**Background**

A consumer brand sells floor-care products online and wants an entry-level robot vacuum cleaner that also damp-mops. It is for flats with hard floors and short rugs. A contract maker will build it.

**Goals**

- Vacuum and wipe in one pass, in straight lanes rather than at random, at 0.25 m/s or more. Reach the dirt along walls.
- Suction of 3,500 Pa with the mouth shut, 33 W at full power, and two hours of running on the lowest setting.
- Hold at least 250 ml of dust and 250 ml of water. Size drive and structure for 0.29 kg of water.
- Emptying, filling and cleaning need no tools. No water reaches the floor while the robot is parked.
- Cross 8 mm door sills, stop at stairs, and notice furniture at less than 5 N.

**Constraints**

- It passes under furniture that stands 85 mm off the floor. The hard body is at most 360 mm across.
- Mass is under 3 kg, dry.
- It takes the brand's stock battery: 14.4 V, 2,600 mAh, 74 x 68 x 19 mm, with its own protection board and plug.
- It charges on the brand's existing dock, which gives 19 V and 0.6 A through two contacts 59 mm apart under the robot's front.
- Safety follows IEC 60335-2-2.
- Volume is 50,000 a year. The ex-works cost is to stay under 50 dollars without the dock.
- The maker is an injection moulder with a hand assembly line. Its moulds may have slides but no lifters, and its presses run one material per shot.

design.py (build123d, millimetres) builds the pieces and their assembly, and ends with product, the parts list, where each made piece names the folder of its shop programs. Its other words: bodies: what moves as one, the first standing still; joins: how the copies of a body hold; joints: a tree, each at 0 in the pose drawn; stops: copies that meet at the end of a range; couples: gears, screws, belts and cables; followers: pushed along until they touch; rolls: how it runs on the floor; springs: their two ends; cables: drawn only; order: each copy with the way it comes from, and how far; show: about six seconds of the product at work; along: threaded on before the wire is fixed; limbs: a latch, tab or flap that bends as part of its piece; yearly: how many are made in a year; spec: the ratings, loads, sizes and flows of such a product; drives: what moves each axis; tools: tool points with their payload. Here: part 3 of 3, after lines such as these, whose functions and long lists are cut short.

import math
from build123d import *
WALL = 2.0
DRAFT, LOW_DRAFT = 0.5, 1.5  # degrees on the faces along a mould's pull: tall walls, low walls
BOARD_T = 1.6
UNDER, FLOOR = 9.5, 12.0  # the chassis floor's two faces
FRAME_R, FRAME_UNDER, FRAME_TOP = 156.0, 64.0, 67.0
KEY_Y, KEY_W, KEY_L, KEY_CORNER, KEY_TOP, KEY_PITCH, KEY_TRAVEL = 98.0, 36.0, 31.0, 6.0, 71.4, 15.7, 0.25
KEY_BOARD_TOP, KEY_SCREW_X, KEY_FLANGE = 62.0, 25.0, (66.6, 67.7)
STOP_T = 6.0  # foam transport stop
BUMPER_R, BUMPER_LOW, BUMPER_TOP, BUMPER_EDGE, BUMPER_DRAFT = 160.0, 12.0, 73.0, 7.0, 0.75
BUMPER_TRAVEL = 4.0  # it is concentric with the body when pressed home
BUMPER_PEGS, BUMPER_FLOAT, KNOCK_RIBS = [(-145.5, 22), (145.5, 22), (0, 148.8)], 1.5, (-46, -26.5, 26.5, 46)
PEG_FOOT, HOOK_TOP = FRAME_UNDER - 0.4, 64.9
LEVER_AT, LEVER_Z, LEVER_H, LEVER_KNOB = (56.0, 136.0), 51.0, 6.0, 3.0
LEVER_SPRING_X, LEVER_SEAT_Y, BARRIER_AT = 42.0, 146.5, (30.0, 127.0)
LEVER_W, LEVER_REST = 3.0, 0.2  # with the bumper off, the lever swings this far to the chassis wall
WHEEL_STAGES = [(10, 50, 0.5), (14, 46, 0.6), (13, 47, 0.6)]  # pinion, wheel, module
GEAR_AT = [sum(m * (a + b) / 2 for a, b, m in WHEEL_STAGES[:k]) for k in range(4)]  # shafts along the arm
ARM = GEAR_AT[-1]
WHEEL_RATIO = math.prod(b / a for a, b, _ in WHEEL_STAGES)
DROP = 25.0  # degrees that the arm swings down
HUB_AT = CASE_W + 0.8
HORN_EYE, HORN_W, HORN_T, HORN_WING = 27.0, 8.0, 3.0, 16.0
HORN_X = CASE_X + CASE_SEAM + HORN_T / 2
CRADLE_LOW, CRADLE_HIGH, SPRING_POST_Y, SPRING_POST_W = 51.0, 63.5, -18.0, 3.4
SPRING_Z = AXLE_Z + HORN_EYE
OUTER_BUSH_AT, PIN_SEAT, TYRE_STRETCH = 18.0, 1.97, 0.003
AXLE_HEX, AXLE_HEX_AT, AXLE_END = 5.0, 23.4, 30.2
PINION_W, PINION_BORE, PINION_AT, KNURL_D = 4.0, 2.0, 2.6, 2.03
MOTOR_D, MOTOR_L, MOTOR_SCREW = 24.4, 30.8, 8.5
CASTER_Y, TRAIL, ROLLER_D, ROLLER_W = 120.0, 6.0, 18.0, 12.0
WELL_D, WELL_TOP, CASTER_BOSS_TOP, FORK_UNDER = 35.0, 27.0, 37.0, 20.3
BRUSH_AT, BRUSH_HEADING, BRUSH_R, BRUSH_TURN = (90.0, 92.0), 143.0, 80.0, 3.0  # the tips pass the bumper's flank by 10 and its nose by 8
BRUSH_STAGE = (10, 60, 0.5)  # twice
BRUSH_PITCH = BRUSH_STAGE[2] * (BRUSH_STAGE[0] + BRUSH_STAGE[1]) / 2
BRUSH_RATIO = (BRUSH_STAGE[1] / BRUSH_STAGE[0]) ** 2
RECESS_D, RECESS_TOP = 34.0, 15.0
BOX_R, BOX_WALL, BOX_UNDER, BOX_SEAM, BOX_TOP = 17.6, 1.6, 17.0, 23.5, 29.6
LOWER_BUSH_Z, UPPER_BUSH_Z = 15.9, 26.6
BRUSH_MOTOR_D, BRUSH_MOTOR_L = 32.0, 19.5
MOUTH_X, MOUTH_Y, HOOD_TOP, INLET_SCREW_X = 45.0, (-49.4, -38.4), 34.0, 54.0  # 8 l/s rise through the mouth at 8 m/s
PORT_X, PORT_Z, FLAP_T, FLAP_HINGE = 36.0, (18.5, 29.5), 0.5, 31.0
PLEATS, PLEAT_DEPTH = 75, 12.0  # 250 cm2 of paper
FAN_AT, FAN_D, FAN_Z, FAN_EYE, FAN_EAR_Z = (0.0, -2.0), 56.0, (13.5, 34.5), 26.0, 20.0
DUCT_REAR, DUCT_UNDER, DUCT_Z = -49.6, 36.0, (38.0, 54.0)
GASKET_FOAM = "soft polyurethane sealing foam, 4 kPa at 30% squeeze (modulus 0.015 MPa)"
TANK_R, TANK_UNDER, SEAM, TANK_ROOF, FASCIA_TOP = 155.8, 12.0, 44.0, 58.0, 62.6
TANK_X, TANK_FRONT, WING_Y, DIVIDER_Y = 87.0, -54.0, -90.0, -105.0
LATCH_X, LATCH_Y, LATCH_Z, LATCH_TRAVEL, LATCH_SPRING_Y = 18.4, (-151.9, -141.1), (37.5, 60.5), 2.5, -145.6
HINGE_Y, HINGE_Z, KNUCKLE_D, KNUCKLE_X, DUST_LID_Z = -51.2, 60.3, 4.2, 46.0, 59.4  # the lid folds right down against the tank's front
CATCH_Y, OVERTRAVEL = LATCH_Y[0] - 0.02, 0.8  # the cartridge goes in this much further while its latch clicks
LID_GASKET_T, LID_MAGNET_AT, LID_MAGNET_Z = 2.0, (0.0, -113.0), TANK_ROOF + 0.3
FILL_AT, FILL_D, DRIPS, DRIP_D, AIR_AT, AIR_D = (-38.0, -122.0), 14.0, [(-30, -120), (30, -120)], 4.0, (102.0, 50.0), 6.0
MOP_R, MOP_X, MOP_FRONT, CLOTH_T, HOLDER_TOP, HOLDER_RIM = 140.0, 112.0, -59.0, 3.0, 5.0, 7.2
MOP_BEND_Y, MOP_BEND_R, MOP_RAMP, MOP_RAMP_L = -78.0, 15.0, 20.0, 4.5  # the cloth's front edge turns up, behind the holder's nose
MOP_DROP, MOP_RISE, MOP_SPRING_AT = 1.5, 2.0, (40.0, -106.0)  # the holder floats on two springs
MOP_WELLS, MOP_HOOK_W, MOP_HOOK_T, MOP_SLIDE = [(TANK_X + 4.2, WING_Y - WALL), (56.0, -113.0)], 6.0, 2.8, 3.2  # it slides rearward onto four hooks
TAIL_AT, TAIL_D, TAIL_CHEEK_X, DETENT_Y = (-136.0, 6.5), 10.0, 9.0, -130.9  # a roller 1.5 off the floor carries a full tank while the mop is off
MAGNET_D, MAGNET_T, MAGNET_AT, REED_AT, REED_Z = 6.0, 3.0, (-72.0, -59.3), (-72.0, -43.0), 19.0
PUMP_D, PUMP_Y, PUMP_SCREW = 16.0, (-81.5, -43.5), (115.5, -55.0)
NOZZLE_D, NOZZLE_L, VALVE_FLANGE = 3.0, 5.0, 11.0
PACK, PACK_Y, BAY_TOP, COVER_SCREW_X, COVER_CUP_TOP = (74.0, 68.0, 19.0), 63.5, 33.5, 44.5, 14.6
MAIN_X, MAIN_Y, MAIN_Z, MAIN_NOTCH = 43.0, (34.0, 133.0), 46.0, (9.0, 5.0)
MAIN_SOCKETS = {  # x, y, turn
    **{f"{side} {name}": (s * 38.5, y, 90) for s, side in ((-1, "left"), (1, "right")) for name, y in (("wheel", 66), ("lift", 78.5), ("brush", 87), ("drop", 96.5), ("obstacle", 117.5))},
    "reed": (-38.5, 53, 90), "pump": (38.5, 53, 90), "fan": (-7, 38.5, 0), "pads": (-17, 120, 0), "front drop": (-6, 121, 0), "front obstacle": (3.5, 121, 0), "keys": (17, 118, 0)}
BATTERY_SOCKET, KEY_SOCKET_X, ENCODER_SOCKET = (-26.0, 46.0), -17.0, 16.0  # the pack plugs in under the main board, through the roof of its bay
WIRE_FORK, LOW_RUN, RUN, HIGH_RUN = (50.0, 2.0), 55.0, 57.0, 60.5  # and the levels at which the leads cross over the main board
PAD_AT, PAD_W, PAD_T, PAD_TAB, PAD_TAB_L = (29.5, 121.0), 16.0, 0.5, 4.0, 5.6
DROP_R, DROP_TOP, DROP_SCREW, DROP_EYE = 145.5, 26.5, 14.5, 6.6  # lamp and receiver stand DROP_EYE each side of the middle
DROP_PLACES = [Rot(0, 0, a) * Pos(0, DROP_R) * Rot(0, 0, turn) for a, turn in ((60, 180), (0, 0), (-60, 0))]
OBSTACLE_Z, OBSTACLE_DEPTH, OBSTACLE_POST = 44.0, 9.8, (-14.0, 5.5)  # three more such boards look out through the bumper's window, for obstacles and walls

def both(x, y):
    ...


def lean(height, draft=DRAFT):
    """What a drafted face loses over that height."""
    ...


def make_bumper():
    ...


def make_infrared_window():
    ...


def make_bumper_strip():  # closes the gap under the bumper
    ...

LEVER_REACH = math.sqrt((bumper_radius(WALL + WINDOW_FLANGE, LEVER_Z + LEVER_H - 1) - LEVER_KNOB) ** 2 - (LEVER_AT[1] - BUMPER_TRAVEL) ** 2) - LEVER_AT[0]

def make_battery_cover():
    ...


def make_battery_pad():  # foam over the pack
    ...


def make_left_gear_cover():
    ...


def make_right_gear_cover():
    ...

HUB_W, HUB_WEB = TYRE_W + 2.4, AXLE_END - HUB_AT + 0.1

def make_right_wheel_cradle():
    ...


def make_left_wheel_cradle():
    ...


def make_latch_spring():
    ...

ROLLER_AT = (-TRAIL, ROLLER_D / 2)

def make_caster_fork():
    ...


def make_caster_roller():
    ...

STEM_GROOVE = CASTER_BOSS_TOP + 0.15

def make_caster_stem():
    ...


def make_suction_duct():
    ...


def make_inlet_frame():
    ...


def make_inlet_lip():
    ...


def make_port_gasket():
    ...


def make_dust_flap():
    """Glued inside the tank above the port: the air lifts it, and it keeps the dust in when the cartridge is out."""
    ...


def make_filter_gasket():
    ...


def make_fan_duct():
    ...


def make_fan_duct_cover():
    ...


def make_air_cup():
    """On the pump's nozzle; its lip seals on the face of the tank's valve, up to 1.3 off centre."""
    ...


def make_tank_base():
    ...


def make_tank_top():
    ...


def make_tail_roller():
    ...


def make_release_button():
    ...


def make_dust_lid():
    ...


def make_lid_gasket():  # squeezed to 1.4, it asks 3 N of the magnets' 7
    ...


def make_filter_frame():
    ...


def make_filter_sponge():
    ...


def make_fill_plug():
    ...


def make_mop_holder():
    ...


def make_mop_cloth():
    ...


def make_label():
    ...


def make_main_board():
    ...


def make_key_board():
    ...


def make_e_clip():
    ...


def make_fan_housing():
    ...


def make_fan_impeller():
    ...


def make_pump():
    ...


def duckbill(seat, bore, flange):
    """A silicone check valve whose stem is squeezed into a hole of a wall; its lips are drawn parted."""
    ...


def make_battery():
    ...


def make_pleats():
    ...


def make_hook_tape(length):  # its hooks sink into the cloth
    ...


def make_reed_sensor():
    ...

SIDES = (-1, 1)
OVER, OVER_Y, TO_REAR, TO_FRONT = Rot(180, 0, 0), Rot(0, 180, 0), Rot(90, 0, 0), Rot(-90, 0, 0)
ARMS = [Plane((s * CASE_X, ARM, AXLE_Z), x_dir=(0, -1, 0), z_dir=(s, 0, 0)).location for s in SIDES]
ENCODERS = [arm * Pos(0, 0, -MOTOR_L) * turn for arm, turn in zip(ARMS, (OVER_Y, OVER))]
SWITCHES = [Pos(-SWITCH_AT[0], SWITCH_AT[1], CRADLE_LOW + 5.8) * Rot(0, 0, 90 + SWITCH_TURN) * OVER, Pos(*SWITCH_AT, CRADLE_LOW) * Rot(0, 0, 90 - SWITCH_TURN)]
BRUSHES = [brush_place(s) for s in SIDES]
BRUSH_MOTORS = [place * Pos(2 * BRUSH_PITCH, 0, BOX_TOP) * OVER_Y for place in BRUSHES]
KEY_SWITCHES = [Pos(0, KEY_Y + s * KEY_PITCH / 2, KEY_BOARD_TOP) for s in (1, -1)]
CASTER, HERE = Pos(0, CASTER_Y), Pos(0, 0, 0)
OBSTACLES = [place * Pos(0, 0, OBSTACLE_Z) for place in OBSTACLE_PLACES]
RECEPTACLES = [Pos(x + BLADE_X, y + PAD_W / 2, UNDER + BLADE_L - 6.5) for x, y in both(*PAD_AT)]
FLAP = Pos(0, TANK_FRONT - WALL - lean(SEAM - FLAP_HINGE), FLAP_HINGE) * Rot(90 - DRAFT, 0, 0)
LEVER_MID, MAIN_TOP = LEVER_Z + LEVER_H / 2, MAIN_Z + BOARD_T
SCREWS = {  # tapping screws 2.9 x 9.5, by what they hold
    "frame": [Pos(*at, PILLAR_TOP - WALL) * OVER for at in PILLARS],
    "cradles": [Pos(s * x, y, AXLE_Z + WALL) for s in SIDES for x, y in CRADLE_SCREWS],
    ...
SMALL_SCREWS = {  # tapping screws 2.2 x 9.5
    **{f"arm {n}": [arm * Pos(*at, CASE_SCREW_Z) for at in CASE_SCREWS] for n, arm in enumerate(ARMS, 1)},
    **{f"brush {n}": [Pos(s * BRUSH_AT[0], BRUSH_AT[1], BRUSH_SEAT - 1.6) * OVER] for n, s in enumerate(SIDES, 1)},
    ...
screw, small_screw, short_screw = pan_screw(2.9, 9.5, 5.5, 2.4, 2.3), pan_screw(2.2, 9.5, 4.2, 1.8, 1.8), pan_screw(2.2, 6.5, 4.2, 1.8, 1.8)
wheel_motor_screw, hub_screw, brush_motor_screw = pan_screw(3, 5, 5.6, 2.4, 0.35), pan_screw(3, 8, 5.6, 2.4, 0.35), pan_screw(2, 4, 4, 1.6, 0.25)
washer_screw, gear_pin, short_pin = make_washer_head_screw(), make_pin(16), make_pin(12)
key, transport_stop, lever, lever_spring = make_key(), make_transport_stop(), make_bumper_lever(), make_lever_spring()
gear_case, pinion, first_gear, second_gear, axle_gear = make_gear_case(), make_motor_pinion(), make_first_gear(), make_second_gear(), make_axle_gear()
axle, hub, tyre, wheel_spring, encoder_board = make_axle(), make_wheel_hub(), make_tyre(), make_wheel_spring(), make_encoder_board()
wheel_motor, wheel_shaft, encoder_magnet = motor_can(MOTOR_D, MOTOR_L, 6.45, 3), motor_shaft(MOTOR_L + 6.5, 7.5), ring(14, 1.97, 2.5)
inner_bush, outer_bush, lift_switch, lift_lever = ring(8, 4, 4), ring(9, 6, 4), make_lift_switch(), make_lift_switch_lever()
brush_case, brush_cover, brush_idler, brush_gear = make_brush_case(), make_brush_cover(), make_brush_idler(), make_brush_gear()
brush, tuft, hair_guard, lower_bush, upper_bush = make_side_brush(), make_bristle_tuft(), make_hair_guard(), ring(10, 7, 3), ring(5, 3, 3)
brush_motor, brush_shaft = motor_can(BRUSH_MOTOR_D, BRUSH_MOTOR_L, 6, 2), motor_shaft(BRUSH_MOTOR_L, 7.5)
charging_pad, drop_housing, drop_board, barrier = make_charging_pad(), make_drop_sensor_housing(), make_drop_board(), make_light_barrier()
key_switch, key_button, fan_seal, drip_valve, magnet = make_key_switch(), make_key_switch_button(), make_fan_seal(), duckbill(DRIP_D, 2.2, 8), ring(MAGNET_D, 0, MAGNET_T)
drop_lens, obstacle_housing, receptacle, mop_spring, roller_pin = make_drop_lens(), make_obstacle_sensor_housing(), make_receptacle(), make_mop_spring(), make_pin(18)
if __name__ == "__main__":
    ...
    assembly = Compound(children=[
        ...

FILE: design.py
        Pos(0, KEY_Y, KEY_BOARD_TOP - BOARD_T) * make_key_board(),  # Key board-1
        *[place * key_switch for place in KEY_SWITCHES],  # Key switch
        *[place * key_button for place in KEY_SWITCHES],  # Key switch button
        *[place * TO_REAR * transport_stop for place in (Rot(0, 0, 180), Pos(0, STOP_T))],  # Transport stop
        HERE * make_bumper(),  # Bumper-1
        HERE * make_infrared_window(),  # Infrared window-1
        HERE * make_bumper_strip(),  # Bumper strip-1
        *[Pos(*at, LEVER_MID) * turn * lever for at, turn in zip(both(*LEVER_AT), (OVER_Y, HERE))],  # Bumper lever
        *[Pos(s * LEVER_SPRING_X, LEVER_SEAT_Y, LEVER_MID) * TO_REAR * lever_spring for s in SIDES],  # Lever spring
        HERE * make_left_wheel_cradle(),  # Left wheel cradle-1
        HERE * make_right_wheel_cradle(),  # Right wheel cradle-1
        *[arm * gear_case for arm in ARMS],  # Gear case
        ARMS[0] * make_left_gear_cover(),  # Left gear cover-1
        ARMS[1] * make_right_gear_cover(),  # Right gear cover-1
        *[arm * wheel_motor for arm in ARMS],  # Wheel motor
        *[arm * wheel_shaft for arm in ARMS],  # Wheel motor shaft
        *[place * Pos(0, 0, PINION_AT) * pinion for place in ARMS + BRUSH_MOTORS],  # Motor pinion
        *[arm * Pos(GEAR_AT[1], 0) * first_gear for arm in ARMS],  # First gear
        *[arm * Pos(GEAR_AT[2], 0) * second_gear for arm in ARMS],  # Second gear
        *[arm * Pos(ARM, 0) * axle_gear for arm in ARMS],  # Axle gear
        *[arm * Pos(ARM, 0) * axle for arm in ARMS],  # Axle
        *[arm * Pos(ARM, 0, WALL) * inner_bush for arm in ARMS],  # Inner bush
        *[arm * Pos(ARM, 0, OUTER_BUSH_AT) * outer_bush for arm in ARMS],  # Outer bush
        *[arm * Pos(ARM, 0, HUB_AT) * hub for arm in ARMS],  # Wheel hub
        *[arm * Pos(ARM, 0, HUB_AT + 1.2) * tyre for arm in ARMS],  # Tyre
        *[arm * Pos(ARM, 0, HUB_AT + HUB_WEB + 1.8) * hub_screw for arm in ARMS],  # Hub screw
        *[arm * Pos(0, s * MOTOR_SCREW, WALL) * wheel_motor_screw for arm in ARMS for s in SIDES],  # Wheel motor screw
        *[arm * Pos(u, 0, 1) * gear_pin for arm in ARMS for u in GEAR_AT[1:3]],  # Gear pin
        *[place * encoder_board for place in ENCODERS],  # Encoder board
        *[place * Pos(0, 0, 3.5) * encoder_magnet for place in ENCODERS],  # Encoder magnet
        *[Pos(s * HORN_X, SPRING_POST_Y, SPRING_Z) * TO_FRONT * wheel_spring for s in SIDES],  # Wheel spring
        *[place * lift_switch for place in SWITCHES],  # Lift switch
        *[place * lift_lever for place in SWITCHES],  # Lift switch lever
        CASTER * make_caster_fork(),  # Caster fork-1
        CASTER * make_caster_stem(),  # Caster stem-1
        CASTER * Pos(0, 0, STEM_GROOVE) * make_e_clip(),  # Caster clip-1
        CASTER * Pos(0, *ROLLER_AT) * Rot(0, 90, 0) * make_caster_roller(),  # Caster roller-1
        CASTER * Pos(-9, *ROLLER_AT) * Rot(0, 90, 0) * roller_pin,  # Caster pin-1
        *[place * brush_case for place in BRUSHES],  # Brush case
        *[place * brush_cover for place in BRUSHES],  # Brush cover
        *[place * brush_motor for place in BRUSH_MOTORS],  # Brush motor
        *[place * brush_shaft for place in BRUSH_MOTORS],  # Brush motor shaft
        *[place * Pos(0, s * MOTOR_SCREW, BOX_WALL) * brush_motor_screw for place in BRUSH_MOTORS for s in SIDES],  # Brush motor screw
        *[place * Pos(BRUSH_PITCH, 0) * Rot(0, 0, 180) * brush_idler for place in BRUSHES],  # Brush idler
        *[place * Pos(BRUSH_PITCH, 0, BOX_UNDER) * short_pin for place in BRUSHES],  # Idler pin
        *[place * Pos(0, 0, LOWER_BUSH_Z) * lower_bush for place in BRUSHES],  # Lower bush
        *[place * Pos(0, 0, UPPER_BUSH_Z) * upper_bush for place in BRUSHES],  # Upper bush
        *[place * brush_gear for place in BRUSHES],  # Brush gear
        *[place * Pos(0, 0, RECESS_TOP - 1.5) * hair_guard for place in BRUSHES],  # Hair guard
        *[place * Rot(0, 0, s * BRUSH_TURN) * brush for s, place in zip(SIDES, BRUSHES)],  # Side brush
        *[place * Rot(0, 0, s * BRUSH_TURN + a) * tuft for s, place in zip(SIDES, BRUSHES) for a in (0, 120, 240)],  # Bristle tuft
        HERE * make_suction_duct(),  # Suction duct-1
        HERE * make_inlet_frame(),  # Inlet frame-1
        Pos(0, MOUTH_Y[0] - 2.45) * TO_REAR * make_inlet_lip(),  # Inlet lip-1
        Pos(0, MOUTH_Y[0] - WALL - lean(FLOOR)) * Rot(90 - DRAFT, 0, 0) * make_port_gasket(),  # Port gasket-1
        Pos(*FAN_AT) * make_fan_housing(),  # Fan housing-1
        Pos(*FAN_AT) * make_fan_impeller(),  # Fan impeller-1
        *[Pos(*FAN_AT, z) * fan_seal for z in (FLOOR, DUCT_UNDER - 2)],  # Fan seal
        HERE * make_fan_duct(),  # Fan duct-1
        HERE * make_fan_duct_cover(),  # Fan duct cover-1
        Pos(0, DUCT_REAR) * TO_REAR * make_filter_gasket(),  # Filter gasket-1
        HERE * make_pump(),  # Pump-1
        Pos(AIR_AT[0], PUMP_Y[0], AIR_AT[1]) * TO_REAR * make_air_cup(),  # Air cup-1
        HERE * make_tank_base(),  # Tank base-1
        HERE * make_tank_top(),  # Tank top-1
        Pos(0, *TAIL_AT) * Rot(0, 90, 0) * make_tail_roller(),  # Tail roller-1
        Pos(-TAIL_CHEEK_X, *TAIL_AT) * Rot(0, 90, 0) * roller_pin,  # Tail pin-1
        HERE * make_release_button(),  # Release button-1
        Pos(0, LATCH_SPRING_Y, TANK_UNDER + WALL) * make_latch_spring(),  # Latch spring-1
        HERE * make_dust_lid(),  # Dust lid-1
        Pos(0, 0, DUST_LID_Z - LID_GASKET_T) * make_lid_gasket(),  # Lid gasket-1
        *[Pos(s * (KNUCKLE_X + 4.7), HINGE_Y, HINGE_Z) * Rot(0, -90 * s, 0) * short_pin for s in SIDES],  # Hinge pin
        FLAP * make_dust_flap(),  # Dust flap-1
        HERE * make_filter_frame(),  # Filter frame-1
        Pos(0, TANK_FRONT + 1.5 - PLEAT_DEPTH) * make_pleats(),  # Filter pleats-1
        Pos(0, TANK_FRONT + 1.5 - PLEAT_DEPTH) * TO_REAR * make_filter_sponge(),  # Filter sponge-1
        Pos(*FILL_AT, TANK_ROOF) * make_fill_plug(),  # Fill plug-1
        *[Pos(*at, TANK_UNDER + WALL) * drip_valve for at in DRIPS],  # Drip valve
        Pos(AIR_AT[0], WING_Y - 0.05, AIR_AT[1]) * TO_FRONT * duckbill(AIR_D, 2.6, VALVE_FLANGE),  # Air valve-1
        Pos(MAGNET_AT[0] - MAGNET_T / 2, MAGNET_AT[1], TANK_UNDER + WALL + MAGNET_D / 2) * Rot(0, 90, 0) * magnet,  # Magnet-1
        Pos(*LID_MAGNET_AT, TANK_ROOF - MAGNET_T) * magnet,  # Magnet-2
        Pos(*LID_MAGNET_AT, LID_MAGNET_Z) * magnet,  # Magnet-3
        HERE * make_label(),  # Label-1
        HERE * make_mop_holder(),  # Mop holder-1
        *[Pos(*at, HOLDER_TOP) * mop_spring for at in both(*MOP_SPRING_AT)],  # Mop spring
        Pos(0, MOP_BEND_Y - 9) * make_hook_tape(200),  # Front hook tape-1
        Pos(0, MOP_BEND_Y - 27) * make_hook_tape(150),  # Rear hook tape-1
        HERE * make_mop_cloth(),  # Mop cloth-1
        Pos(0, PACK_Y, FLOOR + 1.5) * make_battery(),  # Battery-1
        Pos(0, PACK_Y + 10, BAY_TOP - 1.5) * make_battery_pad(),  # Battery pad-1
        HERE * make_battery_cover(),  # Battery cover-1
        Pos(0, 0, MAIN_Z) * make_main_board(),  # Main board-1
        *[Pos(*at, MAIN_TOP) * barrier for at in both(*BARRIER_AT)],  # Light barrier
        *[Pos(*at, UNDER) * charging_pad for at in both(*PAD_AT)],  # Charging pad
        *[place * receptacle for place in RECEPTACLES],  # Pad receptacle
        *[place * drop_housing for place in DROP_PLACES],  # Drop sensor housing
        *[place * Rot(0, 0, a) * Pos(DROP_EYE, 0) * drop_lens for place in DROP_PLACES for a in (0, 180)],  # Drop lens
        *[place * obstacle_housing for place in OBSTACLES],  # Obstacle sensor housing
        *[place * Pos(0, 0, DROP_TOP) * drop_board for place in DROP_PLACES],  # Drop board
        *[place * TO_REAR * drop_board for place in OBSTACLES],  # Drop board
        *[place * TO_REAR * Pos(DROP_SCREW, 0, BOARD_T) * short_screw for place in OBSTACLES],  # Sensor screw
        Pos(*REED_AT, REED_Z) * make_reed_sensor(),  # Reed sensor-1
        *[place * screw for places in SCREWS.values() for place in places],  # Screw
        *[place * small_screw for places in SMALL_SCREWS.values() for place in places],  # Small screw
        *[Pos(*at, KEY_BOARD_TOP - BOARD_T) * OVER * short_screw for at in both(KEY_SCREW_X, KEY_Y)],  # Key board screw
        *[Pos(*at, PEG_FOOT) * OVER * washer_screw for at in BUMPER_PEGS],  # Washer screw
        *[Pos(*at, LEVER_Z + LEVER_H + 0.2) * washer_screw for at in both(*LEVER_AT)],  # Washer screw
    ])


# ================================================================ product
def made(names, material, finish, **more):
    return {name: {"folder": name.lower().replace(" ", "_"), "material": material, "finish": finish, **more} for name in names}


def unit(what, material, finish, grams, **more):
    return {"bought": what, "material": material, "finish": finish, "grams": grams, **more}


def motor_threads(d, pitch):
    return [{"male": False, "d": d, "pitch": pitch, "from": [0, s * MOTOR_SCREW, 0], "to": [0, s * MOTOR_SCREW, -3.6]} for s in SIDES]


def copies(name, *numbers):
    return [f"{name}-{n}" for n in numbers]


def screws(table, name, key):
    first = sum(len(table[k]) for k in list(table)[:list(table).index(key)])
    return copies(name, *range(first + 1, first + len(table[key]) + 1))


def big(key):
    return screws(SCREWS, "Screw", key)


def small(key):
    return screws(SMALL_SCREWS, "Small screw", key)


def point(place, x=0.0, y=0.0, z=0.0):
    return [round(v, 3) for v in (place * Pos(x, y, z)).position]


def put(names, way=None, travel=30, **more):
    return {"put": [names] if isinstance(names, str) else names, **({"from": way, "travel": travel} if way else {}), **more}


def hinge(name, on, at, axis, **more):
    return {"name": name, "type": "hinge", "on": on, "moves": name, "at": list(at), "axis": axis, **more}


def slide(name, on, at, axis, travel, **more):
    return {"name": name, "type": "slide", "on": on, "moves": name, "at": list(at), "axis": axis, "range": [0, travel], **more}


UP, DOWN, FRONT, REAR = [0, 0, 1], [0, 0, -1], [0, 1, 0], [0, -1, 0]
WHEEL_MOTOR, BRUSH_MOTOR = "brushed DC motor 370, 12 V, 5600 rpm, 1.1 A stalled, knurled shaft and rear shaft", "brushed DC motor 500, 12 V, 5600 rpm, 0.4 A stalled, knurled shaft, with lead and PH plug"
FAN, LIFT_SWITCH, KEY_SWITCH = "brushless fan motor 14.4 V 22 W with driver, impeller and volute, 56 x 21", "lever snap switch KW10, 1 A, with lead and ZH plug", "tactile switch 6 x 6 x 5, surface mount, 1.6 N"
MOTOR_RPM, FAN_RPM, STAGE_EFFICIENCY = 5600, 27000, 0.88
WHEEL_MOTOR_TORQUE, BRUSH_MOTOR_TORQUE = (0.0032, 0.0096), (0.0012, 0.006)  # N m, rated and peak; the wheels' bridges limit the current to 0.59 A, which spares the gears
CARTRIDGE_PULL, DUST_LID_SWING, FLAP_SWING, LEVER_SWING = 120, 270.4, 60, math.degrees(BUMPER_TRAVEL / LEVER_REACH) + 0.3

pieces = {
    **made(["Chassis", "Gear case", "Brush cover"], "ABS", "#1d1c1c plastic", grade="flame-retardant ABS, UL 94 V-0"),  # they carry charging contacts or motors
    **made(["Battery cover", "Bumper strip", "Left wheel cradle", "Right wheel cradle", "Left gear cover", "Right gear cover", "Wheel hub", "Brush case",
            "Suction duct", "Inlet frame", "Fan duct", "Fan duct cover", "Mop holder", "Drop sensor housing", "Obstacle sensor housing"], "ABS", "#1d1c1c plastic"),
    **made(["Top frame", "Bumper"], "ABS", "#34353a plastic"),
    **made(["Lid"], "ABS", "#4c4f59 plastic"),
    **made(["Disc"], "aluminium 5052-H32", "#23262a anodised aluminium"),
    **made(["Gloss segment"], "PC", "#0d0b0a plastic"),
    **made(["Stripe"], "ABS", "#e4e7ea plastic"),
    **made(["Key"], "PC", "#dcebf5 plastic"),
    **made(["Infrared window"], "PC", "#120808 plastic"),
    **made(["Drop lens"], "PC", "clear"),
    **made(["Tank base", "Tank top"], "PC", "#232a26 plastic"),
    **made(["Dust lid"], "ABS", "#232a26 plastic"),
    **made(["Release button"], "ABS", "#3b3a38 plastic"),
    **made(["Filter frame"], "ABS", "#8a8d90 plastic"),
    **made(["Label"], "PET", "#55707a plastic"),
    **made(["Motor pinion"], "brass C360", "brass"),
    **made(["Second gear", "Brush gear", "Bumper lever"], "acetal (POM)", "white plastic"),
    **made(["Caster fork", "Tail roller"], "acetal (POM)", "black plastic"),
    **made(["First gear", "Axle gear", "Brush idler", "Caster roller"], "PA6", "#e6e0cc plastic"),
    **made(["Side brush"], "PP", "black plastic"),
    **made(["Tyre"], "TPE", "black rubber"),
    **made(["Inlet lip", "Dust flap"], "rubber NBR", "black rubber"),
    **made(["Fill plug", "Air cup"], "silicone", "grey rubber"),
    **made(["Transport stop"], "foam", "#f2f2f0 foam"),
    **made(["Port gasket", "Filter gasket", "Lid gasket"], "foam", "#303030 foam", grade=GASKET_FOAM),
    **made(["Fan seal", "Battery pad", "Filter sponge"], "foam", "#303030 foam"),
    **made(["Hair guard"], "felt", "grey felt"),
    **made(["Mop cloth"], "felt", "#8b939b felt"),  # needled microfibre
    **made(["Caster stem"], "cold-heading steel C10C", "nickel"),
    **made(["Axle"], "cold-heading steel C10C", "nickel", threads=[{"male": False, "d": 3, "pitch": 0.5, "from": [0, 0, AXLE_END], "to": [0, 0, AXLE_END - 8]}]),
    **made(["Wheel spring", "Lever spring", "Latch spring", "Mop spring"], "stainless steel 304", "stainless steel"),
    **made(["Charging pad"], "brass C260", "nickel", set=True),
    **made(["Main board", "Key board", "Encoder board", "Drop board"], "FR4", "green"),
    "Wheel motor": unit(WHEEL_MOTOR, "steel", "zinc steel", 50, threads=motor_threads(3, 0.5)),
    "Wheel motor shaft": unit(WHEEL_MOTOR, "steel", "steel", 1.1),
    "Brush motor": unit(BRUSH_MOTOR, "steel", "zinc steel", 44, threads=motor_threads(2, 0.4)),
    "Brush motor shaft": unit(BRUSH_MOTOR, "steel", "steel", 0.7),
    "Fan housing": unit(FAN, "PC-ABS", "black plastic", 78),
    "Fan impeller": unit(FAN, "PC-ABS", "grey plastic", 17),
    "Pump": unit("diaphragm air pump 12 V 1 W, 0.5 l/min, 16 x 38, with lead and PH plug", "steel", "zinc steel", 17),
    "Drip valve": unit("silicone duckbill check valve for a 4 mm hole, opens at 1.5 kPa", "silicone", "grey rubber", 0.1),
    "Air valve": unit("silicone duckbill check valve for a 6 mm hole, opens at 1.5 kPa", "silicone", "grey rubber", 0.2),
    "Battery": unit("lithium-ion pack 4 x 18650, 14.4 V 2600 mAh, with protection board, thermistor and plug", "steel", "blue plastic", 200),
    "Lift switch": unit(LIFT_SWITCH, "pbt", "black plastic", 0.5),
    "Lift switch lever": unit(LIFT_SWITCH, "stainless steel 301", "stainless steel", 0.1),
    "Key switch": unit(KEY_SWITCH, "pa6", "black plastic", 0.25),
    "Key switch button": unit(KEY_SWITCH, "pom", "grey plastic", 0.03),
    "Light barrier": unit("slotted optical sensor ITR9608, 5 mm gap", "PC", "black plastic", 0.7),
    "Reed sensor": unit("reed sensor in a flange case, 0.5 A, with lead and ZH plug", "ABS", "black plastic", 1.2),
    "Encoder magnet": unit("ferrite ring magnet 14 x 2 x 2.5, 12 poles, rubber bonded", "ferrite", "dark grey", 1.4),
    "Inner bush": unit("sintered bronze bush 4 x 8 x 4", "sintered bronze SINT-A50, oil-soaked", "bronze", 1.0),
    "Outer bush": unit("sintered bronze bush 6 x 9 x 4", "sintered bronze SINT-A50, oil-soaked", "bronze", 1.0),
    "Lower bush": unit("sintered bronze bush 7 x 10 x 3", "sintered bronze SINT-A50, oil-soaked", "bronze", 0.8),
    "Upper bush": unit("sintered bronze bush 3 x 5 x 3", "sintered bronze SINT-A50, oil-soaked", "bronze", 0.25),
    "Bristle tuft": unit("tuft of nylon bristles 0.2 x 61", "PA6", "#2a2a2a plastic", 0.3, flexible=True),
    "Filter pleats": unit("pleated filter paper, class E11, 12 deep, 250 cm2", "paper", "white", 4),
    "Front hook tape": unit("self-adhesive hook tape 16 x 200", "fabric", "black", 2),
    "Rear hook tape": unit("self-adhesive hook tape 16 x 150", "fabric", "black", 1.5),
    "Hinge pin": unit("knurled pin 2 x 12", "stainless steel 304", "stainless steel", 0.3),
    **{name: unit("knurled pin 2 x 18", "stainless steel 304", "stainless steel", 0.44) for name in ("Caster pin", "Tail pin")},
    "Pad receptacle": unit("push-on spring clip receptacle 2.8 x 0.5, crimped on its lead", "brass", "tin", 0.3),
    "Washer screw": unit("washer-head tapping screw 2.2 x 5, collar 10", "steel", "zinc steel", 0.6, threads=[{"male": True, "d": 2.2, "pitch": -0.8, "from": [0, 0, 0], "to": [0, 0, -5]}]),
    **{name: {"bought": what} for name, what in {  # the machine screws come with a locking patch
        "Screw": "TAPPING 2.9x9.5", "Small screw": "TAPPING 2.2x9.5", "Key board screw": "TAPPING 2.2x6.5", "Sensor screw": "TAPPING 2.2x6.5", "Hub screw": "ISO7045 M3x8", "Wheel motor screw": "ISO7045 M3x5",
        "Brush motor screw": "ISO7045 M2x4", "Gear pin": "ISO2338 2x16", "Idler pin": "ISO2338 2x12",
        "Caster clip": "DIN6799 3.2", "Magnet": "MAGNET 6x3"}.items()},
}

bodies = {
    "body": ["Chassis-1"],
    "bumper": ["Bumper-1", "Infrared window-1", "Bumper strip-1", *copies("Washer screw", 1, 2, 3)],
    "caster": ["Caster fork-1", "Caster stem-1", "Caster clip-1", "Caster pin-1"],
    "caster roller": ["Caster roller-1"],
    "fan": ["Fan impeller-1"],
    "cartridge": ["Tank base-1", "Tank top-1", "Latch spring-1", "Filter frame-1", "Filter pleats-1", "Filter sponge-1", "Fill plug-1", *copies("Drip valve", 1, 2), "Air valve-1", "Dust flap-1",
                  *copies("Magnet", 1, 2), "Label-1", "Tail pin-1"],
    "tail roller": ["Tail roller-1"],
    "mop": ["Mop holder-1", *copies("Mop spring", 1, 2), "Front hook tape-1", "Rear hook tape-1", "Mop cloth-1"],
    "release button": ["Release button-1"],
    "dust lid": ["Dust lid-1", "Lid gasket-1", "Magnet-3", *copies("Hinge pin", 1, 2)],
    "start key": ["Key-1", "Key switch button-1"],
    "dock key": ["Key-2", "Key switch button-2"],
}
joins = [
    ["Lid-1", "Top frame-1", "glue"], ["Disc-1", "Lid-1", "glue"], ["Gloss segment-1", "Lid-1", "glue"], ["Stripe-1", "Lid-1", "glue"],  # by double-sided tape
    ["Infrared window-1", "Bumper-1", "glue"], ["Bumper strip-1", "Bumper-1", "snap"],
    ["Caster stem-1", "Caster fork-1", "press"], ["Caster pin-1", "Caster fork-1", "press"], ["Tail pin-1", "Tank base-1", "press"], ["Air cup-1", "Pump-1", "press"],
    *[[f"Drop lens-{n}", f"Drop sensor housing-{(n + 1) // 2}", "glue"] for n in range(1, 7)],
    ["Inlet lip-1", "Inlet frame-1", "glue"], ["Port gasket-1", "Suction duct-1", "glue"], ["Filter gasket-1", "Fan duct-1", "glue"], ["Fan duct cover-1", "Fan duct-1", "weld"],
    ["Fan seal-1", "Chassis-1", "glue"], ["Fan seal-2", "Fan duct-1", "glue"], ["Battery pad-1", "Chassis-1", "glue"],
    ["Tank top-1", "Tank base-1", "weld"], ["Lid gasket-1", "Dust lid-1", "glue"], ["Dust flap-1", "Tank base-1", "glue"], ["Label-1", "Tank base-1", "glue"],
    ["Magnet-1", "Tank base-1", "glue"], ["Magnet-2", "Tank top-1", "glue"], ["Magnet-3", "Dust lid-1", "glue"], ["Filter pleats-1", "Filter frame-1", "glue"],
    ["Drip valve-1", "Tank base-1", "press"], ["Drip valve-2", "Tank base-1", "press"], ["Air valve-1", "Tank top-1", "press"],
    ["Filter frame-1", "Tank base-1", "snap"], ["Fill plug-1", "Tank top-1", "press"], ["Mop holder-1", "Tank base-1", "snap"],  # the user pulls these three off by hand
    ["Front hook tape-1", "Mop holder-1", "glue"], ["Rear hook tape-1", "Mop holder-1", "glue"],
    ["Mop cloth-1", "Front hook tape-1", "sew"], ["Mop cloth-1", "Rear hook tape-1", "sew"],  # it clings to the hooks, and peels off for washing
]
joints = [
    slide("bumper", "body", (0, BUMPER_R, 45), REAR, BUMPER_TRAVEL),  # hit on a flank, it also swings 0.7 degrees about its front peg
    hinge("caster", "body", (0, CASTER_Y, WELL_TOP), UP),
    hinge("caster roller", "caster", point(CASTER, 0, *ROLLER_AT), [-1, 0, 0]),
    hinge("fan", "body", (*FAN_AT, 25), UP),
    hinge("tail roller", "cartridge", (0, *TAIL_AT), [-1, 0, 0]),
    slide("mop", "cartridge", (0, MOP_SPRING_AT[1], TANK_UNDER), UP, MOP_RISE, range=[-MOP_DROP, MOP_RISE], lifted=True),  # as drawn, the floor holds it up against its springs
    slide("release button", "cartridge", (0, LATCH_SPRING_Y, 50), DOWN, LATCH_TRAVEL),
    slide("cartridge", "body", (0, WING_Y, 35), REAR, CARTRIDGE_PULL, range=[-OVERTRAVEL, CARTRIDGE_PULL], comes_out=True, after={"release button": LATCH_TRAVEL}, holds_by=["Release button-1", "Top frame-1"]),
    hinge("dust lid", "cartridge", (0, HINGE_Y, HINGE_Z), [-1, 0, 0], range=[0, DUST_LID_SWING], after={"release button": LATCH_TRAVEL, "cartridge": CARTRIDGE_PULL}, holds_by="hand", lifted=True),  # two magnets keep it shut
    *[slide(name, "body", point(place, z=5), DOWN, KEY_TRAVEL, holds_by="hand") for name, place in zip(("start key", "dock key"), KEY_SWITCHES)],
]

stops = [
    {"joint": "bumper", "at": 0, "between": ["Bumper-1", "Top frame-1"]}, {"joint": "bumper", "at": BUMPER_TRAVEL, "between": ["Bumper-1", "Top frame-1"]},
    {"joint": "release button", "at": 0, "between": ["Release button-1", "Tank top-1"]}, {"joint": "release button", "at": LATCH_TRAVEL, "between": ["Release button-1", "Tank base-1"]},
    {"joint": "cartridge", "at": -OVERTRAVEL, "between": ["Tank base-1", "Chassis-1"]},
    *[{"joint": "mop", "at": at, "between": ["Mop holder-1", "Tank base-1"]} for at in (-MOP_DROP, MOP_RISE)],
]
springs = [{"copy": "Latch spring-1", "from": ["cartridge", [0, LATCH_SPRING_Y, TANK_UNDER + WALL]], "to": ["release button", [0, LATCH_SPRING_Y, LATCH_Z[0]]]}]
limbs = [{"name": "dust flap", "of": "Dust flap-1", "box": [[-PORT_X - 4, PORT_Z[0] - 3 - FLAP_HINGE, -1], [PORT_X + 4, 0, 2]], "at": point(FLAP, z=FLAP_T / 2), "axis": [-1, 0, 0], "range": [0, FLAP_SWING]}]
drives = [{"joint": "fan", "by": ["Fan housing-1", "Fan impeller-1"], "rated": 0.006, "peak": 0.01, "speed": 6 * FAN_RPM}]  # the blades' tips run 68 m/s, for 3,500 Pa with the mouth shut
couples, followers, modules = [], [], []

for n, (s, side) in enumerate(zip(SIDES, ("left", "right")), 1):
    arm, box, out, inward, roll = ARMS[n - 1], BRUSHES[n - 1], [s, 0, 0], [-s, 0, 0], [-1, 0, 0]
    cover, cradle = f"{side.capitalize()} gear cover-1", f"{side.capitalize()} wheel cradle-1"
    own = lambda *names: [f"{name}-{n}" for name in names]
    two = lambda name: copies(name, 2 * n - 1, 2 * n)
    tufts, brush_pinion = copies("Bristle tuft", 3 * n - 2, 3 * n - 1, 3 * n), f"Motor pinion-{n + 2}"
    bodies.update({
        f"{side} arm": [*own("Gear case", "Wheel motor", "Encoder board", "Inner bush", "Outer bush"), cover, *two("Gear pin"), *two("Wheel motor screw"), *small(f"arm {n}")],
        f"{side} wheel": own("Axle", "Axle gear", "Wheel hub", "Tyre", "Hub screw"),
        f"{side} second gear": own("Second gear"),
        f"{side} first gear": own("First gear"),
        f"{side} wheel rotor": own("Wheel motor shaft", "Motor pinion", "Encoder magnet"),
        f"{side} lift switch": own("Lift switch lever"),
        f"{side} brush": [*own("Brush gear", "Side brush"), *tufts, *small(f"brush {n}")],
        f"{side} brush idler": own("Brush idler"),
        f"{side} brush rotor": [*own("Brush motor shaft"), brush_pinion],
        f"{side} bumper lever": own("Bumper lever"),
        f"{side} transport stop": own("Transport stop"),
    })
    joins += [[*own("Inner bush", "Gear case"), "press"], [*own("Outer bush"), cover, "press"], *[[pin, *own("Gear case"), "press"] for pin in two("Gear pin")],
              [*own("Motor pinion", "Wheel motor shaft"), "press"], [*own("Encoder magnet", "Wheel motor shaft"), "press"], [*own("Encoder board", "Wheel motor"), "solder"],
              [*own("Axle gear", "Axle"), "press"], [*own("Tyre", "Wheel hub"), "press"], [*own("Lift switch"), cradle, "press"],
              [brush_pinion, *own("Brush motor shaft"), "press"], [*own("Idler pin", "Brush case"), "press"], [*own("Hair guard", "Brush case"), "glue"],
              [*own("Lower bush", "Brush case"), "press"], [*own("Upper bush", "Brush cover"), "press"],
              *[[*own("Side brush"), tuft, "overmould"] for tuft in tufts],
              [*own("Charging pad"), "Chassis-1", "stake"],  # a jig folds its two tabs over
              [*own("Light barrier"), "Main board-1", "solder"], [*own("Key switch"), "Key board-1", "solder"], [*own("Hinge pin"), "Dust lid-1", "press"],
              [*own("Pad receptacle", "Charging pad"), "clamp"], [*own("Mop spring"), "Mop holder-1", "press"]]
    joints += [
        hinge(f"{side} arm", "body", point(arm), [1, 0, 0], range=[0, DROP], lifted=True),
        hinge(f"{side} wheel", f"{side} arm", point(arm, ARM, 0, HUB_AT + HUB_W / 2), roll),
        hinge(f"{side} second gear", f"{side} arm", point(arm, GEAR_AT[2], 0, 9), roll),
        hinge(f"{side} first gear", f"{side} arm", point(arm, GEAR_AT[1], 0, 6), roll),
        hinge(f"{side} wheel rotor", f"{side} arm", point(arm), roll),
        hinge(f"{side} lift switch", "body", point(SWITCHES[n - 1], -5.4, -5.3, 2.9), [0, 0, -s], range=[0, 9]),
        hinge(f"{side} brush", "body", point(box, z=BOX_UNDER), [0, 0, s]),
        hinge(f"{side} brush idler", "body", point(box, BRUSH_PITCH, 0, BOX_SEAM), [0, 0, s]),
        hinge(f"{side} brush rotor", "body", point(BRUSH_MOTORS[n - 1]), [0, 0, s]),
        hinge(f"{side} bumper lever", "body", (s * LEVER_AT[0], LEVER_AT[1], LEVER_MID), [0, 0, -s], range=[0, LEVER_SWING]),
        slide(f"{side} transport stop", "body", (s * BUMPER_R, STOP_T / 2, FRAME_TOP), UP, 40, loose=True),
    ]
    stops += [{"joint": f"{side} arm", "at": 0, "between": [*own("Gear case"), cradle]}, {"joint": f"{side} arm", "at": DROP, "between": [cover, cradle]}]
    train = [(f"{side} wheel", "Axle gear"), (f"{side} second gear", "Second gear"), (f"{side} first gear", "First gear"), (f"{side} wheel rotor", "Motor pinion")]
    couples += [{"follows": fast, "drive": slow, "ratio": -wheel / pinion, "between": own(small_gear, large_gear)}
                for (slow, large_gear), (fast, small_gear), (pinion, wheel, _) in zip(train, train[1:], reversed(WHEEL_STAGES))]
    couples += [{"follows": f"{side} brush idler", "drive": f"{side} brush", "ratio": -BRUSH_STAGE[1] / BRUSH_STAGE[0], "between": own("Brush idler", "Brush gear")},
                {"follows": f"{side} brush rotor", "drive": f"{side} brush idler", "ratio": -BRUSH_STAGE[1] / BRUSH_STAGE[0], "between": [brush_pinion, *own("Brush idler")]}]
    followers += [{"joint": f"{side} bumper lever", "between": [*own("Bumper lever"), "Infrared window-1"], "toward": -1},
                  {"joint": f"{side} lift switch", "between": [*own("Lift switch lever"), cover], "toward": 1}]
    springs += [{"copy": f"Wheel spring-{n}", "from": ["body", [s * HORN_X, SPRING_POST_Y, SPRING_Z]], "to": [f"{side} arm", [s * HORN_X, ARM - HORN_W / 2, SPRING_Z]]},
                {"copy": f"Lever spring-{n}", "from": ["body", [s * LEVER_SPRING_X, LEVER_SEAT_Y, LEVER_MID]], "to": [f"{side} bumper lever", [s * LEVER_SPRING_X, LEVER_AT[1] + LEVER_W / 2, LEVER_MID]]},
                {"copy": f"Mop spring-{n}", "from": ["mop", [s * MOP_SPRING_AT[0], MOP_SPRING_AT[1], HOLDER_TOP]], "to": ["cartridge", [s * MOP_SPRING_AT[0], MOP_SPRING_AT[1], TANK_UNDER]]}]
    for joint, motor, torque, ratio, stages in ((f"{side} wheel", "Wheel motor", WHEEL_MOTOR_TORQUE, WHEEL_RATIO, 3), (f"{side} brush", "Brush motor", BRUSH_MOTOR_TORQUE, BRUSH_RATIO, 2)):
        rated, peak = (round(t * ratio * STAGE_EFFICIENCY ** stages, 3) for t in torque)
        drives.append({"joint": joint, "by": own(motor, f"{motor} shaft"), "rated": rated, "peak": peak, "speed": round(6 * MOTOR_RPM / ratio)})
    modules += [
        {"group": f"{side} axle", "steps": [put(own("Axle")), put(own("Axle gear"), out)]},
        {"group": f"{side} gear cover", "steps": [put(cover), put(own("Outer bush"), inward)]},
        {"group": f"{side} wheel", "steps": [put(own("Wheel hub")), put(own("Tyre"), out)]},
        {"group": f"{side} wheel module", "steps": [
            put(own("Gear case")), put([*own("Inner bush"), *two("Gear pin")], out), put(own("Wheel motor", "Wheel motor shaft"), inward), put(two("Wheel motor screw"), out),
            put(own("Motor pinion"), out), put(own("First gear"), out), put(own("Second gear"), out), put(f"@{side} axle", out), put(f"@{side} gear cover", out), put(small(f"arm {n}"), out),
            put(f"@{side} wheel", out), put(own("Hub screw"), out), put(own("Encoder board"), inward), put(own("Encoder magnet"), inward)]},
        {"group": f"{side} brush cover", "steps": [put(own("Brush cover")), put(own("Brush motor", "Brush motor shaft"), UP), put(two("Brush motor screw"), DOWN), put([brush_pinion, *own("Upper bush")], DOWN)]},
        {"group": f"{side} brush drive", "steps": [put(own("Brush case")), put(own("Idler pin", "Lower bush"), UP), put(own("Brush gear"), UP), put(own("Brush idler"), UP), put(f"@{side} brush cover", UP)]},
        {"group": f"{side} brush", "steps": [  # the tufts are laid in the mould, and the hub is moulded round them
            put(own("Side brush")), *[put(tuft, [round(v, 4) for v in (box * Rot(0, 0, s * BRUSH_TURN + a)).x_axis.direction]) for tuft, a in zip(tufts, (0, 120, 240))]]},
    ]

order = modules + [
    {"group": "caster", "steps": [put("Caster fork-1"), put("Caster stem-1", DOWN), put("Caster roller-1", DOWN), put("Caster pin-1", [1, 0, 0])]},
    {"group": "inlet", "steps": [put("Inlet frame-1"), put("Inlet lip-1", REAR)]},
    {"group": "suction duct", "steps": [put("Suction duct-1"), put("Port gasket-1", REAR)]},
    {"group": "fan duct", "steps": [put("Fan duct-1"), put("Fan duct cover-1", UP), put("Filter gasket-1", REAR), put("Fan seal-2", DOWN)]},
    {"group": "main board", "steps": [put("Main board-1"), put(copies("Light barrier", 1, 2), UP)]},
    {"group": "key board", "steps": [put("Key board-1"), *[put([f"Key switch-{n}", f"Key switch button-{n}"], UP) for n in (1, 2)]]},
    {"group": "bumper", "steps": [put("Bumper-1"), put("Infrared window-1", REAR)]},
    {"group": "top", "steps": [
        put("Top frame-1"), put("@key board", DOWN), put(copies("Key board screw", 1, 2), DOWN), put("Key-1", UP), put("Key-2", UP), put("Lid-1", UP), put(["Disc-1", "Stripe-1"], UP),
        put("Gloss segment-1", UP), put("@bumper", UP, 80), put(copies("Washer screw", 1, 2, 3), DOWN)]},
    {"group": "dust lid", "steps": [put("Dust lid-1"), put(["Lid gasket-1", "Magnet-3"], DOWN)]},
    {"group": "filter", "steps": [put("Filter frame-1"), put("Filter sponge-1", FRONT), put("Filter pleats-1", FRONT)]},
    {"group": "mop", "steps": [put("Mop holder-1"), put(copies("Mop spring", 1, 2), UP), put(["Front hook tape-1", "Rear hook tape-1"], DOWN), put("Mop cloth-1", DOWN)]},
    {"group": "pump", "steps": [put("Pump-1"), put("Air cup-1", REAR)]},
    *[{"group": f"drop sensor {n}", "steps": [put(f"Drop sensor housing-{n}"), put(copies("Drop lens", 2 * n - 1, 2 * n), UP)]} for n in (1, 2, 3)],
    *[{"group": f"obstacle sensor {n}", "steps": [put(f"Obstacle sensor housing-{n}"), *[put(name, [-round(v, 4) for v in place.y_axis.direction]) for name in (f"Drop board-{n + 3}", f"Sensor screw-{n}")]]}
      for n, place in enumerate(OBSTACLES, 1)],
    {"group": "cartridge", "steps": [
        put("Tank base-1"), put(["Drip valve-1", "Drip valve-2", "Magnet-1", "Latch spring-1"], UP, 50), put("Dust flap-1", path=[[0, -6, 0], [0, 0, 45]]), put("Release button-1", UP), put("Tank top-1", UP),
        put("Tail roller-1", DOWN), put("Tail pin-1", [1, 0, 0]),
        put("Air valve-1", FRONT), put(["Fill plug-1", "Magnet-2"], UP),
        put("@dust lid", UP), put("Hinge pin-1", [-1, 0, 0]), put("Hinge pin-2", [1, 0, 0]), put("@filter", FRONT), put("Label-1", [0.43, -0.9, 0])]},
    put("Chassis-1"), put(copies("Charging pad", 1, 2), DOWN), put(copies("Pad receptacle", 1, 2), UP, 60), put("@caster", DOWN, 45), put("Caster clip-1", [-1, 0, 0], 10),
    *[put(f"@drop sensor {n}", UP, 60) for n in (1, 2, 3)], put([*copies("Drop board", 1, 2, 3), "Reed sensor-1"], UP, 60), put(small("sensors"), UP, 60),
    put("@inlet", DOWN), put("@suction duct", UP, 60), put(big("inlet"), UP, 60),
    put("@left wheel module", UP, 70), put("@right wheel module", UP, 70), put(["Left wheel cradle-1", "Right wheel cradle-1"], UP, 50), put(big("cradles"), UP, 50),
    *[put([f"Lift switch-{n}", f"Lift switch lever-{n}"], UP) for n in (1, 2)], put(copies("Wheel spring", 1, 2), UP),
    put("@left brush drive", UP, 60), put("@right brush drive", UP, 60), put(small("brush drives"), UP, 60),
    *[put(f"@obstacle sensor {n}", UP) for n in (1, 2, 3)], put(small("obstacle sensors"), UP),
    put("Fan seal-1", UP, 60), put(["Fan housing-1", "Fan impeller-1"], UP, 60), put(big("fan"), UP, 60), put("@fan duct", UP, 40), put(big("duct"), UP, 40),
    put("@pump", UP), put(big("pump"), UP), put("@main board", UP), put(big("board"), UP),
    put(copies("Bumper lever", 1, 2), UP), put(copies("Washer screw", 4, 5), UP), put(copies("Lever spring", 1, 2), UP),
    put("@cartridge", REAR, CARTRIDGE_PULL),  # on the line it goes in last, and the hook's ramp clicks under the top frame
    put("@top", UP, 70), put(big("frame"), DOWN, 50), put("Bumper strip-1", DOWN),
    put("Battery pad-1", DOWN), put("Battery-1", DOWN), put("Battery cover-1", DOWN), put(big("battery"), DOWN),
    put(copies("Hair guard", 1, 2), DOWN), put("@left brush", DOWN), put("@right brush", DOWN), put(small("brush 1") + small("brush 2"), DOWN),
    put("@mop", path=[[0, MOP_SLIDE, 0], [0, 0, -30]]), put(copies("Transport stop", 1, 2), UP),
]


def cores(colours, row, corners, d, end_on="body"):
    """Wires that start side by side along `row` and follow straight runs with rounded corners. Their last bend belongs to the body they end on."""
    spots = [Vector(p) for p in corners]
    runs = [(b - a).normalized() for a, b in zip(spots, spots[1:])]
    offsets = [1.05 * d * (k - (len(colours) - 1) / 2) for k in range(len(colours))]
    line = [(spots[0], runs[0], row)]
    for corner, before, after in zip(spots[1:], runs, runs[1:]):
        axis, angle = Axis((0, 0, 0), before.cross(after)), before.get_angle(after)
        setback = (3.4 * d + offsets[-1] * row.cross(axis.direction).length) * math.tan(math.radians(angle) / 2)
        line += [(corner - before * setback, before, row), (corner + after * setback, after, row := row.rotate(axis, angle))]
    line.append((spots[-1], runs[-1], row))
    line = [a for a, b in zip(line, line[1:]) if (b[0] - a[0]).length > 0.5] + line[-1:]
    return [{"d": d, "finish": f"{colour} plastic",
             "through": [[end_on if k >= len(line) - 3 else "body", [round(v, 2) for v in at + across * offset], [round(v, 3) for v in way]] for k, (at, way, across) in enumerate(line)]}
            for colour, offset in zip(colours, offsets)]


def harness(socket, level, colours, *path, d=1.0, shift=0.0, start_on="body"):
    """A lead that follows the path, and goes down from `level` into its socket on the main board."""
    x, y, turn = MAIN_SOCKETS[socket]
    row = Vector(0, 1) if turn else Vector(1, 0)
    return cores(colours, row, [*[Vector(x, y, z) + row * shift for z in (MAIN_TOP + 0.5, level)], *reversed(path)], d, start_on)


# Rails: DOCK 19 V 0.6 A, from the two charging pads to a BQ24650 charger, which needs no controller: it wakes a flat pack, limits to 16.6 V and 0.5 A, and reads the pack's thermistor.
#        VBAT 14.4 V, 2.3 A rated and 3 A at most, from the pack through a slow 3 A fuse.
#        +3V3 2 A, from a step-down converter on VBAT or DOCK, behind the power switch: the start key or the dock turns it on, and holding the key turns it off (under 0.1 mA from the pack).
#        VDRV 14.4 V, 2.2 A, for all motors: VBAT behind a load switch.
# Wheel motors (limited to 0.59 A) and their Hall encoders: a DRV8870 bridge and two inputs each, over a six-core lead to the encoder board.
# Brush motors (0.4 A stalled) and pump (0.1 A): an AO3400 low-side switch with a diode each, over the two wires that they come with.
# Fan (1.5 A): its own driver on VDRV, with speed command and tachometer, over a four-core lead.
# Drop and obstacle sensors: lamp switch and an analogue input each, three cores.   Lift switches and reed sensor: a digital input each, two cores.
# Keys: the controller's inputs, and their lamps the radio module's pins, over a six-core ribbon.   Light barriers, infrared receivers and gyro sit on the main board.
# The start key, either lift switch or the controller's watchdog clears a latch that cuts VDRV without firmware; the shunts find jams. There are no brakes.
# The pack's lead and the keys' ribbon lie in a loop, so that pack and top come away far enough to be unplugged.
# Plugs: PH on the leads of wheels, brushes, fan and pump, XH on the charging pads' lead, ZH on those of sensors, switches and keys. None of the three fits another's socket.
UNDER_RUN, PAIR, THREE, SIX = MAIN_Z - 3.4, ["red", "black"], ["red", "white", "black"], ["red", "orange", "yellow", "green", "blue", "black"]
cables = [
    *cores(THREE, Vector(0, -1), [(BATTERY_SOCKET[0] + 3, BATTERY_SOCKET[1], UNDER_RUN), (0, BATTERY_SOCKET[1], UNDER_RUN), (0, 78, UNDER_RUN), (22, 78, UNDER_RUN), (22, 36, UNDER_RUN), (22, 36, FLOOR + 1.5 + PACK[2])], 1.4),
    *harness("fan", RUN, PAIR + ["blue", "yellow"], (24.3, 12, 15.5), (32.5, 16.8, 15.5), (32.5, 16.8, RUN)),
    *harness("reed", RUN, ["black", "black"], (REED_AT[0] + 6, REED_AT[1] + 3, REED_Z + 1.5), (REED_AT[0] + 6, -33, REED_Z + 1.5), (-62, -25, LOW_RUN), (-WIRE_FORK[0], -10, LOW_RUN), (-WIRE_FORK[0], 14, LOW_RUN), (-38.5, 30, RUN)),
    *harness("front drop", RUN, THREE, point(DROP_PLACES[1], 0, 0.3, DROP_TOP + 2), point(DROP_PLACES[1], 0, 0.3, DROP_TOP + 12), (-6, 130.5, DROP_TOP + 13), (-6, 130.5, RUN)),
    *harness("front obstacle", RUN, THREE, point(OBSTACLES[1], 0, -2, 0.3), (0, 131, OBSTACLE_Z + 0.3), (0, 131, RUN)),
    *harness("keys", 59.5, SIX, (KEY_SOCKET_X, KEY_Y, KEY_BOARD_TOP - 2), (KEY_SOCKET_X, KEY_Y, 52), (KEY_SOCKET_X, 72, 53.5), (-2, 72, 53.5), (-2, 104, 53.5), (7, 112, 59.5), d=0.8),
]
for n, (s, side, colour) in enumerate(zip(SIDES, ("left", "right"), PAIR)):
    encoder, drop, pad_plug = point(ENCODERS[n], 0, ENCODER_SOCKET, BOARD_T + 0.5), DROP_PLACES[2 * n], point(RECEPTACLES[n], z=13)
    cables += harness(f"{side} wheel", HIGH_RUN, SIX, encoder, (s * 50, ARM, encoder[2]), (s * 50, ARM, HIGH_RUN), start_on=f"{side} arm")
    cables += harness(f"{side} drop", HIGH_RUN, THREE, point(drop, 0, 0.3, DROP_TOP + 2), point(drop, 0, 0.3, HIGH_RUN))
    cables += harness(f"{side} obstacle", HIGH_RUN, THREE, *[point(OBSTACLES[2 * n], 0, y, z) for y, z in ((-2, 0.3), (-15, 0.3), (-15, HIGH_RUN - OBSTACLE_Z))])
    cables += harness("pads", HIGH_RUN, [colour], pad_plug, (*pad_plug[:2], 32), (s * 22, 137, 40), (s * 22, 137, HIGH_RUN), shift=s)
    cables += harness("pump", RUN, [colour], (AIR_AT[0] + 5 * s, PUMP_Y[1] + 2, AIR_AT[1]), (AIR_AT[0] + 5 * s, -37.5 + 0.6 * s, AIR_AT[1]), (84, -33 + s, LOW_RUN), (WIRE_FORK[0] + s, -12 + s, LOW_RUN), (WIRE_FORK[0] + s, 14, LOW_RUN), (38.5 + s, 30, RUN), shift=s)
    for pole, wire in zip(SIDES, PAIR):  # the two brush motors are wired opposite ways round, and both sweep inward
        tag, pin = point(BRUSH_MOTORS[n], s * pole * BRUSH_MOTOR_D / 3, 0, -BRUSH_MOTOR_L - 2.5), point(SWITCHES[n], 2.54 * (pole - 1), 5, 2.9)
        cables += harness(f"{side} brush", RUN, [wire], tag, (*tag[:2], RUN), shift=pole)
        cables += harness(f"{side} lift", LOW_RUN, [wire], pin, (s * 80, pin[1], pin[2]), (s * 50, 69.5 + pole, LOW_RUN), shift=pole)

product = {
    "name": "Robot vacuum and mop",
    "yearly": 50000,
    "pieces": pieces,
    "bodies": bodies,
    "joins": joins,
    "joints": joints,
    "stops": stops,
    "couples": couples,
    "followers": followers,
    "springs": springs,
    "limbs": limbs,
    "drives": drives,
    "tools": [{"on": "Tank base-1", "at": [0, -122, 33], "payload_kg": 0.29}],  # a full tank of water
    "rolls": {"along": FRONT, "wheels": [["left wheel", "Tyre-1"], ["right wheel", "Tyre-2"], ["caster roller", "Caster roller-1"]]},
    "cables": cables,
    "order": order,
    "show": [
        {"move": {"left transport stop": 40, "right transport stop": 40}, "seconds": 0.4},
        {"move": {"start key": KEY_TRAVEL}, "seconds": 0.2},
        {"move": {"start key": 0}, "seconds": 0.2},
        {"move": {"roll": 400, "left brush": 1440, "right brush": 1440, "fan": 7200}, "seconds": 2, "steady": True},
        {"move": {"bumper": BUMPER_TRAVEL}, "seconds": 0.3},
        {"move": {"bumper": 0, "roll": 250, "caster": 180, "left brush": 2160, "right brush": 2160, "fan": 10800}, "seconds": 1},
        {"move": {"release button": LATCH_TRAVEL}, "seconds": 0.3},
        {"move": {"cartridge": CARTRIDGE_PULL}, "seconds": 0.9},
        {"move": {"dust lid": 110}, "seconds": 0.7},
    ],
    "spec": {
        "size": [320, 320, 73],
        "grams": 2390,
        "volts": 14.4, "watts": 33, "run_hours": 2,
        "flows": [{"of": "air", "in": [0, sum(MOUTH_Y) / 2, FLOOR + 2], "out": [-FAN_D / 2 - 6, 16, 25], "open": {"dust flap": FLAP_SWING}, "bore": 2},
                  {"of": "water", "in": [*FILL_AT, 50], "out": [*DRIPS[0], TANK_UNDER - 3], "bore": 1}],
    },
}
